Our service crews read pressure, bleed air and draw oil samples on presses and mobile machines while they run.
We need a hydraulic test coupling: a self-closing test point that stays in the machine's port, with its own sealing cap.

1. Volume is 50,000 a year. Aim for 4 euros or less each, complete.
2. It fits G3/8 ports with a flat face 24 mm across, sunk up to 2 mm, and thread usable to 14 mm deep. The port seal is a soft ring to ISO 1179-2, form E. Crews tighten to 80 N m with a 22 mm spanner.
3. It takes our M16x2 test hoses (ISO 15171-2 type). These fit over a 10 mm nose standing 5 mm above the thread, and stop on its end. The nut's thread leaves 13.8 mm free. The hose probe is 2.9 mm in diameter and reaches 8 to 9 mm below the nose's end, with its openings in the last 2 mm.
4. Working pressure is 630 bar, with mineral oil from -20 to +100 °C.
5. Hoses go on by hand at up to 400 bar. The probe must be sealed before the valve opens.
6. The cap, tightened by hand, must hold 630 bar if the valve weeps. Trapped oil must escape while at least one full turn of thread still holds the cap.
7. The cap must not shake loose, and must keep out rain, dirt and wash water. A stuck cap must accept a spanner.
8. The cap must come right off for coupling yet stay attached. The attachment must survive sun, oil, 100 °C and a 20 N tug.
9. Capped, it stands no more than 45 mm above the port face and weighs no more than 110 g.
10. It must last 500 couplings.

---

**What 630 bar pushes on**

630 bar is 63 N/mm², so each sealing diameter sets a force. The 19 mm port seal recess gives 63 × 284 = 17.9 kN. Tightening to 80 N m gives 19 to 24 kN of clamp (torque over 0.20 to 0.25 times 16.66 mm). The low end has only 7% to spare, on an assumed friction, so it isn't shown that the joint stays closed; the clamp must be measured before release. Everything above the port should seal on the smallest diameter that works.

**A valve that a hand can open**

The probe must push the valve off its seat against 400 bar. A bought 4 mm ball on a 60° cone touches on a 3.46 mm circle, so it resists with 40 × 9.4 = 377 N. Through the M16 thread that is about 0.2 × 16 × 383 = 1.2 N m, spring included. A 6 mm ball would need 850 N and 2.7 N m, too much for fingers. A 3.5 mm ball would touch on 3.03 mm, right at the edge of the 3 mm throat. So 4 mm it is, in 420 stainless.

The ball's top lies 7 mm below the nose's end, so a probe reaching 8 to 9 mm lifts it 1 to 2 mm. The probe O-ring sits above. Even at the bottom of its pocket, its middle is 4.45 mm down. When the tip meets the ball, the probe's openings start 5 mm down, 0.55 mm past the seal's middle.

The spring is 0.6 mm hard-drawn wire of 304 stainless, 4.4 mm outside. It is compressed from 20 to 16.3 mm and at 1.7 N/mm shuts the ball with 6.3 N. Oil passes the ball through a 0.5 mm ring gap of 7.1 mm², over twice the area of the 2 mm inlet.

**Where to put the seat**

The valve could load from the stud end, with the nose in one piece with the body. That saves a thread and a seal, but puts the seat 34 mm up a 5 mm bore, nearly seven diameters deep, where it is hard to grind. I load from the top instead. A screwed seat insert carries the nose, the probe seal and the seat, which is then 16 mm from its open end.

The insert also spares the body the costly steel. Its spigot, 6.7 mm outside and 5 mm inside, sees a hoop stress of 63 × (3.35² + 2.5²)/(3.35² − 2.5²) = 221 MPa. It is 42CrMo4 at about 30 HRC, turned and zinc plated. The seat is then ground to bare steel, so that no soft zinc wears under the ball over 500 couplings.

An O-ring on the spigot seals in an 8.3 mm gland, so 3.4 kN tries to lift the insert. M10x1 tightened to 10 N m gives about 5 kN. The 13 mm flange stops on the body's top face and passes inside the hose nut. Threadlocker keeps the insert in place when a hose is removed.

**The body, and a collar of its own**

The body is free-cutting steel 11SMnPb30, turned from 22 mm hexagon bar in two chuckings and zinc plated. Stainless would resist weather better, but the bar costs more and cuts slower; the price aim rules it out for body and cap. At the 14.8 mm undercut, 24 kN gives 24,000/169 = 142 MPa. The hexagon is 6 mm high. Five more millimetres would add about 15 g and break both the mass and the height limit.

The form E seal needs a recess in the face that meets the port. Our lathe cuts no face groove, so the recess's outer wall is a separate collar, 21.8 mm outside and 3 mm high, slipped up to the hexagon. Its height keeps the hexagon clear of a port face sunk 2 mm. Over the seal's height, the oil can load its bore with a hoop stress of 63 × (10.9² + 9.5²)/(10.9² − 9.5²) = 461 MPa. The clamp adds at most 24,000/90 = 267 MPa, together 728 MPa, so the collar is 42CrMo4, which bears about 750 MPa. Free-cutting steel would yield.

A press fit would hold the collar without glue. But at 0.062 mm tight it brings a hoop stress of its own, up to 210,000 × 0.062/19 = 685 MPa, and the seal's pressure could take that past 750 MPa. So the collar has 0.010 to 0.062 mm of play after plating, and retaining compound holds it until the port clamps it.

**A cap that seals on 2.9 mm**

A flat seal on the nose, say 8 mm across, would load the cap with 63 × 50 = 3.2 kN, beyond what a hand-tight cap can clamp. Instead a pin in the cap enters the probe O-ring, as the hose does. At 2.9 mm it carries only 416 N. The pin ends 0.5 mm above the ball.

The O-ring then pushes with 1.37 kN on a retaining ring in the insert's mouth. The mouth's edge is staked over the ring's chamfer, and shears at 1,370/(π × 7.2 × 0.5) = 121 MPa. A PTFE back-up ring on the dry side of each of the two FKM O-rings guards against extrusion.

As the cap is unscrewed, the pin's tapered tip clears the O-ring after about 2.2 mm, just over one turn. More than two turns of full thread still hold.

The cap has a knurl for fingers and a 19 mm hexagon for a spanner. Its skirt squeezes an NBR O-ring under the coupling thread. That ring adds friction against vibration and keeps water out.

**Keeping the cap**

A moulded strap would be cheapest, but common strap plastics soften near 100 °C and age in sun and oil. I use a stainless chain: four links and two ovals of 1.2 mm wire between two stamped tabs. One tab swivels under the pin's head, so the chain does not wind up. The other lies loose on the body's neck, kept on by the rubber ring. The chain is about 46 mm long when taut, and the lower tab can climb 4 mm. Lifting the cap 16 mm off the nose needs about 45 mm.

At 50,000 a year, a blanking die for the tabs and heading tools for the pin pay back against turning or cutting them singly. Balls, O-rings and the port seal are bought in standard sizes, the back-up rings cut to size.

**Building from the valve outwards**

1. Slip the collar onto the body with retaining compound, up to the hexagon, and stretch the port seal into its recess.
2. Load the insert's mouth with O-ring, back-up ring and retaining ring, and stake it.
3. Fit the spigot's back-up ring and O-ring, and hold the insert spigot up. Drop in ball and spring, and screw the body down over it with threadlocker. Test for leaks.
4. Slip the body tab over the thread, then fit the rubber ring.
5. Put the cap tab on the pin, press the pin into the cap, stake it and screw the cap on.
6. Close the chain through both tabs.

**Check against the brief**

1. Price: not costed; part quotes and assembly time must first be added up against the 4 euros. Free-cutting steel, the small alloy insert, stamped tabs, the headed pin and bought seals serve it.
2. Port: met in size. The stud is 12 mm long, of 14 usable, and the collar 21.8 mm across, on a 24 mm face. The hexagon is 22 mm; its 25.1 mm corners start 3 mm up, clear of a face sunk 2 mm.
3. Hose fit: nose and thread follow the given sizes. To be tested with a real hose, flow included.
4. 630 bar and temperature: to be tested. Hoop stress from the oil is at most 221 MPa in the body and the insert. The collar is the most highly stressed part: the seal's 461 MPa and the clamp's 267 MPa make 728 MPa, of the 750 MPa it bears. With the clamp only estimated, 3% proves nothing: the sum must be redone with the measured clamp, and the collar widened if it falls short. Before release, it must pass a burst test.
5. Coupling at 400 bar: 1.2 N m and 0.55 mm of sealing lead by calculation; to be tested.
6. Cap: venting is met, with 4.55/2 = 2.3 turns left where one is required. Holding 630 bar is to be tested.
7. Shaking loose, dirt and water: to be tested. The ring's friction is only an estimate, 0.2 to 0.4 N m. The spanner hexagon is there.
8. Attachment: the cap comes clear. The wire sees about 270 MPa at 20 N, but only the rubber ring keeps the lower tab on, so the tug is to be tested. Stainless bears sun, oil and 100 °C, but NBR ages in sunlight and ozone: the ring must pass an ageing test or become FKM.
9. Mass: met, at 97 g of the 110 g allowed. Height: met by the rigid parts, at 40.8 mm; on a port that faces down, the slack chain hangs past the cap and can exceed 45 mm. Taking out the 5 mm of chain that can be spared would raise the loop by only 2.5 mm, so the buyer must tell us before release: does the limit count a loose chain?
10. 500 couplings: to be tested.

Three more weak spots remain. The rubber ring takes the place of the lowest thread turn, so cap and body overlap by 8.05 mm but only 6.1 mm has full crests. The cap's wall is 1.05 mm at its band and 0.3 mm at the edge of its mouth, which can dent; if a drop test shows that, the edge must be made thicker. A separate collar adds a part and a close fit that one-piece turning would avoid.

design.py (build123d, millimetres) builds the pieces and their assembly, and ends with product, the parts list, where each made piece names the folder of its shop programs. Its other words: bodies: what moves as one, the first standing still; joins: how the copies of a body hold; joints: a tree, each at 0 in the pose drawn; holds_by: the pair that keeps a setting, or hand, or load; stops: copies that meet at the end of a range; springs: their two ends; order: each copy with the way it comes from, and how far; show: about six seconds of the product at work; stands: false if it is held, hung or bolted down; mounted: what a wall, door or bench holds; set: formed after fitting; comes_out: pulls right out; slack: loose by nature, but captive; in_place: wound, tied or threaded where it sits; yearly: how many are made in a year; spec: the ratings, loads, sizes and flows of such a product; tolerances: datums, sizes and fits that matter, by piece.

FILE: design.py
"""Hydraulic test coupling, M16x2 on a G3/8 stud, with a ball valve and a chained sealing cap."""
from math import radians, sin, tan

from build123d import *


# Body; heights are from the end of the stud
STUD_D, STUD_PITCH, STUD_L = 16.66, 25.4 / 19, 12  # G3/8 A, ISO 228-1; tightened to 80 N m
STUD_CHAMFER = 1
UNDERCUT_D, UNDERCUT_Z, UNDERCUT_R = 14.8, 8.4, 0.5
RECESS_D, RECESS_H = 19, 1.2  # seal recess of a form E stud, ISO 1179-2
PORT_SEAL, PORT_SEAL_LIP = (14.7, 18.9, 1.5), 0.8  # its profile ring, which grips the undercut: bore, outside, height; height at the bore
COLLAR_D = 21.8  # the lathe cuts no face groove, so the collar round the recess is a ring slipped up to the hexagon
COLLAR_SEAT_D, COLLAR_CHAMFER = RECESS_D - 0.01, 0.25  # slip fit, 0.01 to 0.06 loose with the zinc
FIT_BAND = 0.026  # once plated, the seat is up to this much under its size, and the collar's bore over
BODY_AF, BODY_CORNERS_D, BODY_FACE_D = 22, 25.1, 21.4
BODY_HEX_Z, BODY_HEX_TOP = 15, 21
COLLAR_H = BODY_HEX_Z - STUD_L
NECK_D, NECK_R = 13, 1.2
BEAD_D, BEAD_TOP, BEAD_LAND, BEAD_R = 14.6, 25.6, 0.3, 0.5  # keeps the anti-vibration ring up under the thread
GRIP_ORING, NECK_TOP = (12.5, 2.5), 27.6  # anti-vibration ring: bore and cord, 70 Shore A
COUPLING_D, COUPLING_PITCH = 16, 2  # M16x2, the thread of ISO 15171-2
COUPLING_CHAMFER, BODY_TOP = 1.3, 36.5
INLET_D, INLET_MOUTH, CHAMBER_D, SPRING_Z = 2, 3, 5, 15
INSERT_D, INSERT_PITCH, TAPPED_Z, CORE_Z = 10, 1, 23, 21.4  # M10x1
GLAND_D, GLAND_Z, GLAND_H = 8.3, 17.5, 2.6  # room of the insert's seal, narrower than the thread's core
CORE_D = INSERT_D - INSERT_PITCH
SEAL_LEAD = 20  # degrees to the axis, on the cones that lead into an O-ring or its bore

# Seat insert, at its heights in the body; a collet on its nose tightens it to 10 N m, with high-strength threadlocker
SPIGOT_D, SPIGOT_END_D, SPIGOT_Z, SPIGOT_MOUTH_D = 6.7, 6.2, GLAND_Z + 0.2, 5.6
PILOT_D, INSERT_THREAD_Z = GLAND_D - 0.15, 25
RELIEF_D, RELIEF_W = 8.6, 2
FLANGE_D, FLANGE_H, FLANGE_R = 13, 1, 0.4  # bears on the body's top face, and passes inside the hose nut's thread
NOSE_D, NOSE_H, THROAT_D, BALL_DEPTH = 10, 5, 3, 7
NOSE_TOP, NOSE_CHAMFER, SEAT_ANGLE = BODY_TOP + NOSE_H, 0.4, 60
POCKET_D, POCKET_H, POCKET_MOUTH_D = 6, 3.3, 6.7  # for a P3 O-ring of JIS B 2401 and one back-up ring
RING_BORE, RING_D, RING_H, RING_LEAD, RING_SUNK = 7.2, 7.15, 2, 0.4, 0.1
SINK_D, SINK_H, LIP_D = 8, 0.3, 6.2  # a ring punch sinks the bore's edge, and the metal flows in over the ring's chamfer
RING_Z, RING_CHAMFER = NOSE_TOP - RING_SUNK - RING_H, SINK_H - RING_SUNK + (RING_D - LIP_D) / 2
POCKET_Z = RING_Z - POCKET_H

# Valve
BALL_D, BALL_LIFT = 4, 1.5
SPRING_D, SPRING_WIRE, SPRING_COILS, SPRING_FREE = 4.4, 0.6, 12, 20
INSERT_ORING, PROBE_ORING = (6.5, 1), (2.8, 1.9)  # bore and cord, 90 Shore A
INSERT_BACKUP, PROBE_BACKUP = (SPIGOT_D, GLAND_D, 1), (THROAT_D, POCKET_D, 1)  # against extrusion: bore, outside, height
INSERT_BACKUP_Z = GLAND_Z + GLAND_H - INSERT_BACKUP[2]
BALL_Z = NOSE_TOP - BALL_DEPTH - BALL_D / 2
SEAT_Z = BALL_Z + BALL_D / 2 / sin(radians(SEAT_ANGLE / 2)) - THROAT_D / 2 / tan(radians(SEAT_ANGLE / 2))
SPRING_L = BALL_Z - SPRING_Z - (BALL_D**2 - (SPRING_D - 2 * SPRING_WIRE) ** 2) ** 0.5 / 2

# Cap; heights are from its mouth
CAP_L, CAP_AF, CAP_CORNERS_D, CAP_FACE_D, CAP_HEX_TOP = 24, 19, 21.7, 18.6, 10.3
BAND_D, BAND_R = 18.4, 0.8
KNURL_D, KNURL_Z, KNURL_TOP, KNURL_PITCH = 19, 14.6, 21.5, 1.2  # diamond knurl, rolled into this diameter
CROWN_D = 14.6
CAP_DEPTH, CAP_RELIEF_D, CAP_RELIEF_W = 16, 16.3, 4
SKIRT_D, SKIRT_H, SKIRT_MOUTH_D = 17.1, 2.4, 18  # squeezes the anti-vibration ring
PIN_HOLE_D, PIN_COUNTERSINK, PIN_HOLE_MOUTH = 4.5, 5.9, 4.8
CAP_Z = NOSE_TOP - CAP_DEPTH

# Cap pin; heights are from the cap's crown
HEAD_D, HEAD_H, HEAD_R, HEAD_EDGE = 7.2, 2.4, 1.5, 0.2
SHOULDER_D, SHOULDER_H = 5.6, 0.9
SHANK_D, SHANK_L = PIN_HOLE_D + 0.03, 7.8  # press fit, 0.05 tight with the zinc
STAKE_D, STAKE_STOCK = 5.5, 0.2  # the shank's end is staked into the cap's floor
TIP_D, TIP_END_D, PIN_L = THROAT_D - 0.1, 2, 14.5  # seals in the probe O-ring and ends 0.5 clear of the ball

# Tabs: outside diameter, hole, ear diameter, ear hole, distance between the holes
TAB_T = 0.6
CAP_TAB = (10, SHOULDER_D + 0.6, 7, 3, 11.3)
BODY_TAB = (20.8, 16.1, 7.4, 3.2, 14.1)  # slips over the thread; the anti-vibration ring then keeps it on the neck

# Chain
WIRE_D, EYE_R = 1.2, 2.1
LINK_SHANK, LINK_WRAP, LINK_TAIL = 4.6, 230, 2.8
OVAL_STRAIGHT, OVAL_GAP = 4, 0.2

BODY_TURN, CAP_TURN = 25.5, 39
CAP_TAB_AT = Location((0, 0, CAP_Z + CAP_L), 13)
BODY_TAB_AT = Location((-0.3, -0.4, BODY_HEX_TOP), 15)
END_LINKS_AT = [Location((13.4, 3.7, 47.2), (7, 0, 16)), Location((13.5, 6.5, 18.9), (19, -1, 82))]
LINKS_AT = [
    Location((15.2, 5.3, 39.9), (-18, -17, -105)),
    Location((16.0, 5.5, 31.9), (-19, -18, -111)),
    Location((17.6, 5.6, 24.2), (-19, -18, -130)),
    Location((15.7, 7.1, 15.6), (-19, 20, -98)),
]

ON_BASE = (Align.CENTER, Align.CENTER, Align.MIN)


def rise(d1, d2, angle):
    """Height of a cone between two diameters, at an angle to the end face."""
    return abs(d1 - d2) / 2 * tan(radians(angle))


def lead(d1, d2):
    """Length of a seal's lead-in cone between two diameters."""
    return rise(d1, d2, 90 - SEAL_LEAD)


# Turned outlines, from the bottom up: diameter, height and, at a rounded corner, its radius
BODY_STUD = [
    (STUD_D - 2 * STUD_CHAMFER, 0), (STUD_D, STUD_CHAMFER), (STUD_D, UNDERCUT_Z - rise(STUD_D, UNDERCUT_D, 45)),
    (UNDERCUT_D, UNDERCUT_Z, UNDERCUT_R), (UNDERCUT_D, STUD_L + RECESS_H, UNDERCUT_R), (COLLAR_SEAT_D, STUD_L + RECESS_H),
    (COLLAR_SEAT_D, BODY_HEX_Z), (COLLAR_D, BODY_HEX_Z), (BODY_CORNERS_D, BODY_HEX_Z + rise(BODY_CORNERS_D, COLLAR_D, 20))]
BODY_NECK = [
    (BODY_CORNERS_D, BODY_HEX_TOP - rise(BODY_CORNERS_D, BODY_FACE_D, 30)), (BODY_FACE_D, BODY_HEX_TOP), (NECK_D, BODY_HEX_TOP, NECK_R),
    (NECK_D, BEAD_TOP - BEAD_LAND - rise(BEAD_D, NECK_D, 45), BEAD_R), (BEAD_D, BEAD_TOP - BEAD_LAND), (BEAD_D, BEAD_TOP),
    (NECK_D, BEAD_TOP, BEAD_R), (NECK_D, NECK_TOP, NECK_R), (COUPLING_D, NECK_TOP + rise(COUPLING_D, NECK_D, 45)),
    (COUPLING_D, BODY_TOP - COUPLING_CHAMFER), (COUPLING_D - 2 * COUPLING_CHAMFER, BODY_TOP)]
BODY_GLAND = [(GLAND_D, GLAND_Z), (GLAND_D, CORE_Z - lead(CORE_D, GLAND_D)), (CORE_D, CORE_Z), (CORE_D, BODY_TOP)]
INSERT_STEM = [
    (SPIGOT_END_D, SPIGOT_Z), (SPIGOT_D, SPIGOT_Z + lead(SPIGOT_D, SPIGOT_END_D)), (SPIGOT_D, GLAND_Z + GLAND_H), (PILOT_D, GLAND_Z + GLAND_H),
    (PILOT_D, INSERT_THREAD_Z), (INSERT_D, INSERT_THREAD_Z + rise(INSERT_D, PILOT_D, 45)), (INSERT_D, BODY_TOP - RELIEF_W),
    (RELIEF_D, BODY_TOP - RELIEF_W), (RELIEF_D, BODY_TOP), (FLANGE_D, BODY_TOP)]
INSERT_NOSE = [
    (FLANGE_D, BODY_TOP + FLANGE_H), (NOSE_D, BODY_TOP + FLANGE_H, FLANGE_R),
    (NOSE_D, NOSE_TOP - NOSE_CHAMFER), (NOSE_D - 2 * NOSE_CHAMFER, NOSE_TOP)]
INSERT_CHAMBER = [
    (SPIGOT_MOUTH_D, SPIGOT_Z), (CHAMBER_D, SPIGOT_Z + rise(SPIGOT_MOUTH_D, CHAMBER_D, 90 - SEAT_ANGLE / 2)),
    (CHAMBER_D, SEAT_Z - rise(CHAMBER_D, THROAT_D, 90 - SEAT_ANGLE / 2)), (THROAT_D, SEAT_Z), (THROAT_D, POCKET_Z)]
INSERT_POCKET = [
    (POCKET_D, POCKET_Z), (POCKET_D, RING_Z - rise(POCKET_MOUTH_D, POCKET_D, 60)), (POCKET_MOUTH_D, RING_Z), (RING_BORE, RING_Z)]
INSERT_LIP = [
    (RING_BORE, NOSE_TOP - SINK_H - rise(RING_BORE, LIP_D, 45)), (LIP_D, NOSE_TOP - SINK_H), (SINK_D, NOSE_TOP - SINK_H), (SINK_D, NOSE_TOP)]
CAP_MOUTH = [(CAP_FACE_D, 0), (CAP_CORNERS_D, rise(CAP_CORNERS_D, CAP_FACE_D, 20))]
CAP_GRIP = [
    (CAP_CORNERS_D, CAP_HEX_TOP - rise(CAP_CORNERS_D, BAND_D, 25)), (BAND_D, CAP_HEX_TOP, BAND_R),
    (BAND_D, KNURL_Z - rise(KNURL_D, BAND_D, 45)), (KNURL_D, KNURL_Z), (KNURL_D, KNURL_TOP), (CROWN_D, CAP_L)]
CAP_SKIRT = [
    (SKIRT_MOUTH_D, 0), (SKIRT_D, rise(SKIRT_MOUTH_D, SKIRT_D, 60)), (SKIRT_D, SKIRT_H), (COUPLING_D, SKIRT_H + rise(SKIRT_D, COUPLING_D, 45))]
PIN_HEAD = [(SHOULDER_D, 0), (SHOULDER_D, SHOULDER_H), (HEAD_D, SHOULDER_H, HEAD_EDGE), (HEAD_D, SHOULDER_H + HEAD_H, HEAD_R)]
PIN_TIP = [(TIP_END_D, -PIN_L), (TIP_D, lead(TIP_D, TIP_END_D) - PIN_L)]
PIN_SHANK = [(TIP_D, -SHANK_L - STAKE_STOCK), (SHANK_D - STAKE_STOCK, -SHANK_L - STAKE_STOCK), (SHANK_D, -SHANK_L), (SHANK_D, 0)]
PIN_SHANK_STAKED = [(TIP_D, -SHANK_L), (STAKE_D, -SHANK_L), (SHANK_D, rise(STAKE_D, SHANK_D, 45) - SHANK_L), (SHANK_D, 0)]


def half_section(outline):
    """The half section between an outline and the axis."""
    with BuildSketch(mode=Mode.PRIVATE) as section:
        Polygon((0, outline[0][1]), *[(d / 2, z) for d, z, *_ in outline], (0, outline[-1][1]), align=None)
        for d, z, radius in (corner for corner in outline if len(corner) == 3):
            fillet(section.vertices().sort_by_distance((d / 2, z))[0], radius)
    return Plane.XZ * section.sketch


def make_body():
    with BuildPart() as body:
        revolve(half_section(BODY_STUD + BODY_NECK), Axis.Z)
        with BuildSketch():
            RegularPolygon(BODY_AF / 2, 6, major_radius=False)
        extrude(amount=BODY_TOP, mode=Mode.INTERSECT)
        revolve(half_section(BODY_GLAND), Axis.Z, mode=Mode.SUBTRACT)
        with Locations((0, 0, BODY_TOP)):
            Hole(INSERT_D / 2, BODY_TOP - TAPPED_Z)
            Hole(CHAMBER_D / 2, BODY_TOP - SPRING_Z)
        with Locations(Rot(X=180)):
            CounterSinkHole(INLET_D / 2, INLET_MOUTH / 2, counter_sink_angle=90)
    return body.part


def make_collar():
    with BuildPart() as collar:
        Cylinder(COLLAR_D / 2, COLLAR_H, align=ON_BASE)
        with Locations((0, 0, COLLAR_H)):
            CounterSinkHole(RECESS_D / 2, RECESS_D / 2 + COLLAR_CHAMFER, counter_sink_angle=90)
    return collar.part


def make_seat_insert(staked=True):
    mouth = INSERT_LIP if staked else [(RING_BORE, NOSE_TOP)]
    with BuildPart() as insert:
        revolve(half_section(INSERT_STEM + INSERT_NOSE), Axis.Z)
        revolve(half_section(INSERT_CHAMBER + INSERT_POCKET + mouth), Axis.Z, mode=Mode.SUBTRACT)
    return insert.part


def make_retaining_ring():
    with BuildPart() as ring:
        Cylinder(RING_D / 2, RING_H, align=ON_BASE)
        chamfer(ring.edges().sort_by(Axis.Z)[-1], RING_CHAMFER)
        with Locations((0, 0, RING_H)):
            CounterSinkHole(THROAT_D / 2, THROAT_D / 2 + RING_LEAD, counter_sink_angle=90)
    return ring.part


def make_cap():
    with BuildPart() as cap:
        revolve(half_section(CAP_MOUTH + CAP_GRIP), Axis.Z)
        with BuildSketch():  # spanner flats
            Circle(CAP_CORNERS_D)
            RegularPolygon(CAP_AF / 2, 6, major_radius=False, mode=Mode.SUBTRACT)
        extrude(amount=CAP_HEX_TOP, mode=Mode.SUBTRACT)
        Hole(COUPLING_D / 2, CAP_DEPTH)
        revolve(half_section(CAP_SKIRT), Axis.Z, mode=Mode.SUBTRACT)
        with Locations(Location((0, 0, CAP_DEPTH), (180, 0, 0))):
            CounterSinkHole(PIN_HOLE_D / 2, PIN_COUNTERSINK / 2, counter_sink_angle=90)
        with Locations((0, 0, CAP_L)):
            CounterSinkHole(PIN_HOLE_D / 2, PIN_HOLE_MOUTH / 2, counter_sink_angle=90)
        with Locations((0, 0, CAP_DEPTH - CAP_RELIEF_W)):  # thread relief
            Cylinder(CAP_RELIEF_D / 2, CAP_RELIEF_W, align=ON_BASE, mode=Mode.SUBTRACT)
    return cap.part


def make_cap_pin(staked=True):
    with BuildPart() as pin:
        revolve(half_section(PIN_TIP + (PIN_SHANK_STAKED if staked else PIN_SHANK) + PIN_HEAD), Axis.Z)
    return pin.part


def tab(outside, hole, ear, ear_hole, reach):
    """A teardrop plate with a hole at each end."""
    lean = (outside - ear) / 2 / reach
    (x0, y0), (x1, y1) = [(x + d / 2 * lean, d / 2 * (1 - lean**2) ** 0.5) for x, d in ((0, outside), (reach, ear))]
    with BuildPart() as plate:
        with BuildSketch():
            with BuildLine():
                ThreePointArc((x0, y0), (-outside / 2, 0), (x0, -y0))
                Line((x0, -y0), (x1, -y1))
                ThreePointArc((x1, -y1), (reach + ear / 2, 0), (x1, y1))
                Line((x1, y1), (x0, y0))
            make_face()
        extrude(amount=TAB_T)
        Hole(hole / 2)
        with Locations((reach, 0)):
            Hole(ear_hole / 2)
    return plate.part


def make_cap_tab():
    return tab(*CAP_TAB)


def make_body_tab():
    return tab(*BODY_TAB)


def half_link_path():
    """From the middle of a chain link's shank round its upper eye."""
    with BuildLine(Plane.XZ) as path:
        Line((0, 0), (0, LINK_SHANK / 2))
        eye = CenterArc((EYE_R, LINK_SHANK / 2), EYE_R, 180, -LINK_WRAP)
        Line(eye @ 1, eye @ 1 + (eye % 1) * LINK_TAIL)
    return path.wire()


def make_chain_link():
    """A figure eight: a straight shank with an eye at each end, at right angles."""
    path = half_link_path()
    with BuildPart() as link:
        with BuildSketch():
            Circle(WIRE_D / 2)
        upper = sweep(path=path)
        add(upper.rotate(Axis((0, 0, 0), (1, -1, 0)), 180))
    return link.part


def make_end_link():
    """An oval, butted in the middle of one side."""
    end = OVAL_STRAIGHT / 2
    with BuildPart() as link:
        with BuildLine(Plane.XZ):
            Line((-EYE_R, OVAL_GAP / 2), (-EYE_R, end))
            CenterArc((0, end), EYE_R, 180, -180)
            Line((EYE_R, end), (EYE_R, -end))
            CenterArc((0, -end), EYE_R, 0, -180)
            Line((-EYE_R, -end), (-EYE_R, -OVAL_GAP / 2))
        with BuildSketch(Plane((-EYE_R, 0, OVAL_GAP / 2))):
            Circle(WIRE_D / 2)
        sweep()
    return link.part


def make_spring():
    with BuildPart() as spring:
        Cylinder(SPRING_D / 2, SPRING_L, align=ON_BASE)
        Hole(SPRING_D / 2 - SPRING_WIRE)
    return spring.part


def make_ball():
    with BuildPart() as ball:
        Sphere(BALL_D / 2)
    return ball.part


def make_o_ring(bore, cord):
    with BuildPart() as ring:
        Torus((bore + cord) / 2, cord / 2)
    return ring.part


def make_backup_ring(bore, outside, height):
    with BuildPart() as ring:
        Cylinder(outside / 2, height, align=ON_BASE)
        Hole(bore / 2)
    return ring.part


def make_port_seal():
    """Its back lies on z = 0; the sealing face slopes toward the bore."""
    bore, outside, height = PORT_SEAL
    with BuildPart() as seal:
        Cylinder(outside / 2, height, align=ON_BASE)
        with Locations((0, 0, height)):
            CounterSinkHole(bore / 2, bore / 2 + (height - PORT_SEAL_LIP) * tan(radians(60)), counter_sink_angle=120)
    return seal.part


if __name__ == "__main__":
    link, end_link = make_chain_link(), make_end_link()
    assembly = Compound(children=[
        Rot(Z=BODY_TURN) * make_body(),  # Body-1
        Pos(Z=STUD_L) * make_collar(),  # Collar-1
        Location((0, 0, STUD_L + RECESS_H), (180, 0, 0)) * make_port_seal(),  # Port seal-1
        Pos(Z=BEAD_TOP + GRIP_ORING[1] / 2) * make_o_ring(*GRIP_ORING),  # Anti-vibration ring-1
        Location() * make_seat_insert(),  # Seat insert-1
        Pos(Z=RING_Z) * make_retaining_ring(),  # Retaining ring-1
        Pos(Z=RING_Z - PROBE_BACKUP[2]) * make_backup_ring(*PROBE_BACKUP),  # Probe back-up ring-1
        Pos(Z=POCKET_Z + (POCKET_H - PROBE_BACKUP[2]) / 2) * make_o_ring(*PROBE_ORING),  # Probe O-ring-1
        Pos(Z=INSERT_BACKUP_Z) * make_backup_ring(*INSERT_BACKUP),  # Insert back-up ring-1
        Pos(Z=INSERT_BACKUP_Z - INSERT_ORING[1] / 2) * make_o_ring(*INSERT_ORING),  # Insert O-ring-1
        Pos(Z=SPRING_Z) * make_spring(),  # Spring-1
        Pos(Z=BALL_Z) * make_ball(),  # Ball-1
        Location((0, 0, CAP_Z), CAP_TURN) * make_cap(),  # Cap-1
        Pos(Z=CAP_Z + CAP_L) * make_cap_pin(),  # Cap pin-1
        CAP_TAB_AT * make_cap_tab(),  # Cap tab-1
        BODY_TAB_AT * make_body_tab(),  # Body tab-1
        *[place * end_link for place in END_LINKS_AT],  # End link
        *[place * link for place in LINKS_AT],  # Chain link
    ])

# The chain hangs from the cap tab, eye in eye; its last link slides in the oval on the body tab.
UP, DOWN = [0, 0, 1], [0, 0, -1]
CHAIN = ["upper oval", "link 1", "link 2", "link 3", "link 4", "lower oval"]
HANGS_ON = ["cap tab", *CHAIN[:4], "body tab"]
OVAL_TOPS = [(place * Pos(Z=OVAL_STRAIGHT / 2)).position for place in END_LINKS_AT]
UPPER_EYES = [(place * Pos(EYE_R, 0, LINK_SHANK / 2)).position for place in LINKS_AT]
LOWER_EYES = [(END_LINKS_AT[0] * Pos(Z=-OVAL_STRAIGHT / 2)).position,
              *[(place * Pos(0, -EYE_R, -LINK_SHANK / 2)).position for place in LINKS_AT]]
PIVOTS = [OVAL_TOPS[0], *[(above + below) / 2 for above, below in zip(LOWER_EYES, UPPER_EYES)], OVAL_TOPS[1]]
CAP_OFF, TAB_LIFT = 360 * CAP_DEPTH / COUPLING_PITCH, CAP_Z - BODY_HEX_TOP - TAB_T
UNFOLDING = {  # turns of the cap: tilt, lean and turn of each link
    0: [(0, 0, 0)] * len(CHAIN),
    3: [(-22, 1, 7), (7, -13, 13), (11, 4, 7), (13, -4, 21), (-16, -10, -7), (-14, -65, 5)],
    6: [(-19, 0, 11), (7, -18, 46), (12, 1, 20), (7, -1, 33), (-50, -12, -15), (-30, -129, 7)],
    8: [(-12, 3, 14), (10, -19, 56), (7, 7, 26), (5, 5, 43), (-51, -13, -10), (-25, -160, 17)],
}

def screw_cap(turns, seconds):
    move = {"cap": 360 * turns, "swivel": -360 * turns, "body tab": TAB_LIFT if turns else 0}
    for name, angles in zip(CHAIN, UNFOLDING[turns]):
        move |= {f"{name}.{way}": angle for way, angle in zip(("tilt", "lean", "turn"), angles)}
    return {"move": move, "seconds": seconds, "steady": True}


def thread(male, d, pitch, start, end):
    return {"male": male, "d": d, "pitch": pitch, "from": [0, 0, start], "to": [0, 0, end]}


FREE_CUTTING = {"material": "free-cutting steel 11SMnPb30", "finish": "zinc steel"}

ALLOY = {"material": "alloy steel 42CrMo4", "finish": "zinc steel"}  # as sold, about 30 HRC
HARD_STRIP = {"material": "stainless spring steel 301", "finish": "stainless steel"}
PTFE = {"material": "PTFE", "finish": "white plastic", "grams": 0.06}
STAINLESS = {"material": "stainless steel 304", "finish": "stainless steel"}
product = {
    "name": "Hydraulic test coupling M16x2, G3/8, with chained cap",
    "yearly": 50000,
    "pieces": {
        "Body": {"folder": "body", **FREE_CUTTING, "threads": [
            thread(True, STUD_D, STUD_PITCH, 0, UNDERCUT_Z),
            thread(True, COUPLING_D, COUPLING_PITCH, BODY_TOP, NECK_TOP),
            thread(False, INSERT_D, INSERT_PITCH, BODY_TOP, TAPPED_Z)]},
        "Collar": {"folder": "collar", **ALLOY},
        "Seat insert": {"folder": "seat_insert", **ALLOY, "set": True,
                        "threads": [thread(True, INSERT_D, INSERT_PITCH, INSERT_THREAD_Z, BODY_TOP - RELIEF_W)]},
        "Retaining ring": {"folder": "retaining_ring", **FREE_CUTTING},
        "Cap": {"folder": "cap", **FREE_CUTTING,
                "threads": [thread(False, COUPLING_D, COUPLING_PITCH, CAP_SKIRT[-1][1], CAP_DEPTH - CAP_RELIEF_W)]},
        "Cap pin": {"folder": "cap_pin", "material": "cold-heading steel C10C", "finish": "zinc steel", "set": True},
        "Cap tab": {"folder": "cap_tab", **HARD_STRIP},
        "Body tab": {"folder": "body_tab", **HARD_STRIP},
        "End link": {"folder": "end_link", **STAINLESS},  # both kinds of link are half-hard drawn wire
        "Chain link": {"folder": "chain_link", **STAINLESS},
        "Spring": {"folder": "spring", **STAINLESS},
        "Ball": {"bought": f"BALL {BALL_D}", "material": "stainless steel 420"},
        "Probe O-ring": {"bought": "ORING {}x{}".format(*PROBE_ORING), "material": "rubber FKM"},
        "Insert O-ring": {"bought": "ORING {}x{}".format(*INSERT_ORING), "material": "rubber FKM"},
        "Anti-vibration ring": {"bought": "ORING {}x{}".format(*GRIP_ORING), "material": "rubber NBR"},
        "Port seal": {"bought": "profile sealing ring ISO 1179-2 G3/8, {}x{}x{}".format(*PORT_SEAL),
                      "material": "rubber NBR", "finish": "black rubber", "grams": 0.2},
        "Probe back-up ring": {"bought": "PTFE back-up ring {}x{}x{}".format(*PROBE_BACKUP), **PTFE},
        "Insert back-up ring": {"bought": "PTFE back-up ring {}x{}x{}".format(*INSERT_BACKUP), **PTFE},
    },
    "tolerances": {
        "Body": {"features": [{"at": [COLLAR_SEAT_D / 2, 0, STUD_L + COLLAR_H / 2], "size": [-FIT_BAND, 0]}]},
        "Collar": {"features": [{"at": [RECESS_D / 2, 0, COLLAR_H / 2], "size": [0, FIT_BAND]}]},
    },
    "bodies": {
        "frame": ["Body-1"], "ball": ["Ball-1"], "cap": ["Cap-1", "Cap pin-1"],
        "cap tab": ["Cap tab-1"], "body tab": ["Body tab-1"], "upper oval": ["End link-1"], "lower oval": ["End link-2"],
        **{f"link {n}": [f"Chain link-{n}"] for n in (1, 2, 3, 4)},
    },
    # The glue is the insert's threadlocker and the collar's retaining compound
    "joins": [["Cap pin-1", "Cap-1", "press"], ["Cap pin-1", "Cap-1", "stake"], ["Seat insert-1", "Retaining ring-1", "stake"],
              ["Seat insert-1", "Body-1", "glue"], ["Collar-1", "Body-1", "glue"], ["Port seal-1", "Body-1", "press"]],
    "joints": [
        # The thread lets go after 4 turns; the cap is then lifted off the nose and hangs aside. That lift is given as turns
        {"name": "cap", "type": "screw", "on": "frame", "moves": "cap", "at": [0, 0, CAP_Z], "axis": UP,
         "pitch": COUPLING_PITCH, "range": [0, CAP_OFF], "comes_out": True, "holds_by": ["Anti-vibration ring-1", "Cap-1"]},
        # Spring and oil hold the ball shut. The test hose, whose probe opens it and whose collar ends the lift, is left out
        {"name": "valve", "type": "slide", "on": "frame", "moves": "ball", "at": [0, 0, BALL_Z], "axis": DOWN,
         "range": [0, BALL_LIFT], "holds_by": "load"},
        # The cap tab turns without end; its range is the part that unscrewing uses
        {"name": "swivel", "type": "hinge", "on": "cap", "moves": "cap tab", "at": CAP_TAB_AT.position, "axis": UP,
         "range": [-CAP_OFF, 0], "slack": True},
        # The body tab also turns all round the neck and tilts a little; only its lift is given
        {"name": "body tab", "type": "slide", "on": "frame", "moves": "body tab", "at": BODY_TAB_AT.position, "axis": UP,
         "range": [0, TAB_LIFT], "slack": True},
        # Eyes roll and slide in each other, and link 4 hangs in the lower oval
        *[{"name": name, "type": "ball", "on": above, "moves": name, "at": pivot, "axis": UP, "slack": True}
          for name, above, pivot in zip(CHAIN, HANGS_ON, PIVOTS)],
    ],
    "stops": [{"joint": "valve", "at": 0, "between": ["Ball-1", "Seat insert-1"]},
              {"joint": "cap", "at": 0, "between": ["Cap-1", "Seat insert-1"]}],
    "springs": [{"copy": "Spring-1", "from": ["frame", [0, 0, SPRING_Z]], "to": ["ball", [0, 0, SPRING_Z + SPRING_L]]}],
    "order": [
        {"put": ["Body-1"]},
        {"put": ["Collar-1"], "from": DOWN, "travel": 16},
        {"put": ["Port seal-1"], "from": DOWN, "travel": 15},
        # Ball and spring are dropped into the upturned insert, which carries its seal, and the body is screwed down over it
        {"group": "insert", "steps": [
            {"put": ["Seat insert-1"]},
            {"put": ["Probe O-ring-1"], "from": UP, "travel": 8},
            {"put": ["Probe back-up ring-1"], "from": UP, "travel": 6},
            {"put": ["Retaining ring-1"], "from": UP, "travel": 6},
            {"put": ["Insert back-up ring-1"], "from": DOWN, "travel": 5},
            {"put": ["Insert O-ring-1"], "from": DOWN, "travel": 5},
            {"put": ["Ball-1"], "from": DOWN, "travel": 19},
            {"put": ["Spring-1"], "from": DOWN, "travel": 16}]},
        {"put": ["@insert"], "from": UP, "travel": 23},
        {"put": ["Body tab-1"], "path": [[0, 0, 2], [-BODY_TAB_AT.position.X, -BODY_TAB_AT.position.Y, 0], [0, 0, 20]]},
        {"put": ["Anti-vibration ring-1"], "from": UP, "travel": 18},
        {"group": "cap", "steps": [
            {"put": ["Cap pin-1"]},
            {"put": ["Cap tab-1"], "from": DOWN, "travel": 17},
            {"put": ["Cap-1"], "from": DOWN, "travel": 17}]},
        {"put": ["@cap"], "from": UP, "travel": 20},
        {"put": ["End link-1"], "in_place": "opened"},
        *[{"put": [f"Chain link-{n}"], "in_place": "opened"} for n in (1, 2, 3, 4)],
        {"put": ["End link-2"], "in_place": "opened"},
    ],
    "show": [
        screw_cap(3, 1), screw_cap(6, 1), screw_cap(8, 0.7),
        {"move": {"valve": BALL_LIFT}, "seconds": 0.5}, {"move": {"valve": 0}, "seconds": 0.5},
        screw_cap(6, 0.6), screw_cap(3, 0.9), screw_cap(0, 0.9),
    ],
    "stands": False, "mounted": ["Body-1"],
    "spec": {
        "size": [None, None, 52.8], "grams": 97,
        "mates": [["Body-1", "G3/8"], ["Body-1", "M16x2"]],
        "loads": [{"in": "Body-1", "bar": 630}, {"in": "Seat insert-1", "bar": 630},
                  {"on": "Cap pin-1", "newtons": 420, "way": UP}, {"on": "Retaining ring-1", "newtons": 1370, "way": UP}],
        # The bore is the inlet's; round the ball the oil takes a ring gap, 0.5 wide and of twice that area
        "flows": [{"of": "hydraulic oil", "bar": 630, "in": [0, 0, 1], "out": [0, 0, NOSE_TOP - 1],
                   "open": {"cap": CAP_OFF, "valve": BALL_LIFT}, "shut": {"cap": CAP_OFF, "valve": 0}, "bore": INLET_D}],
    },
}
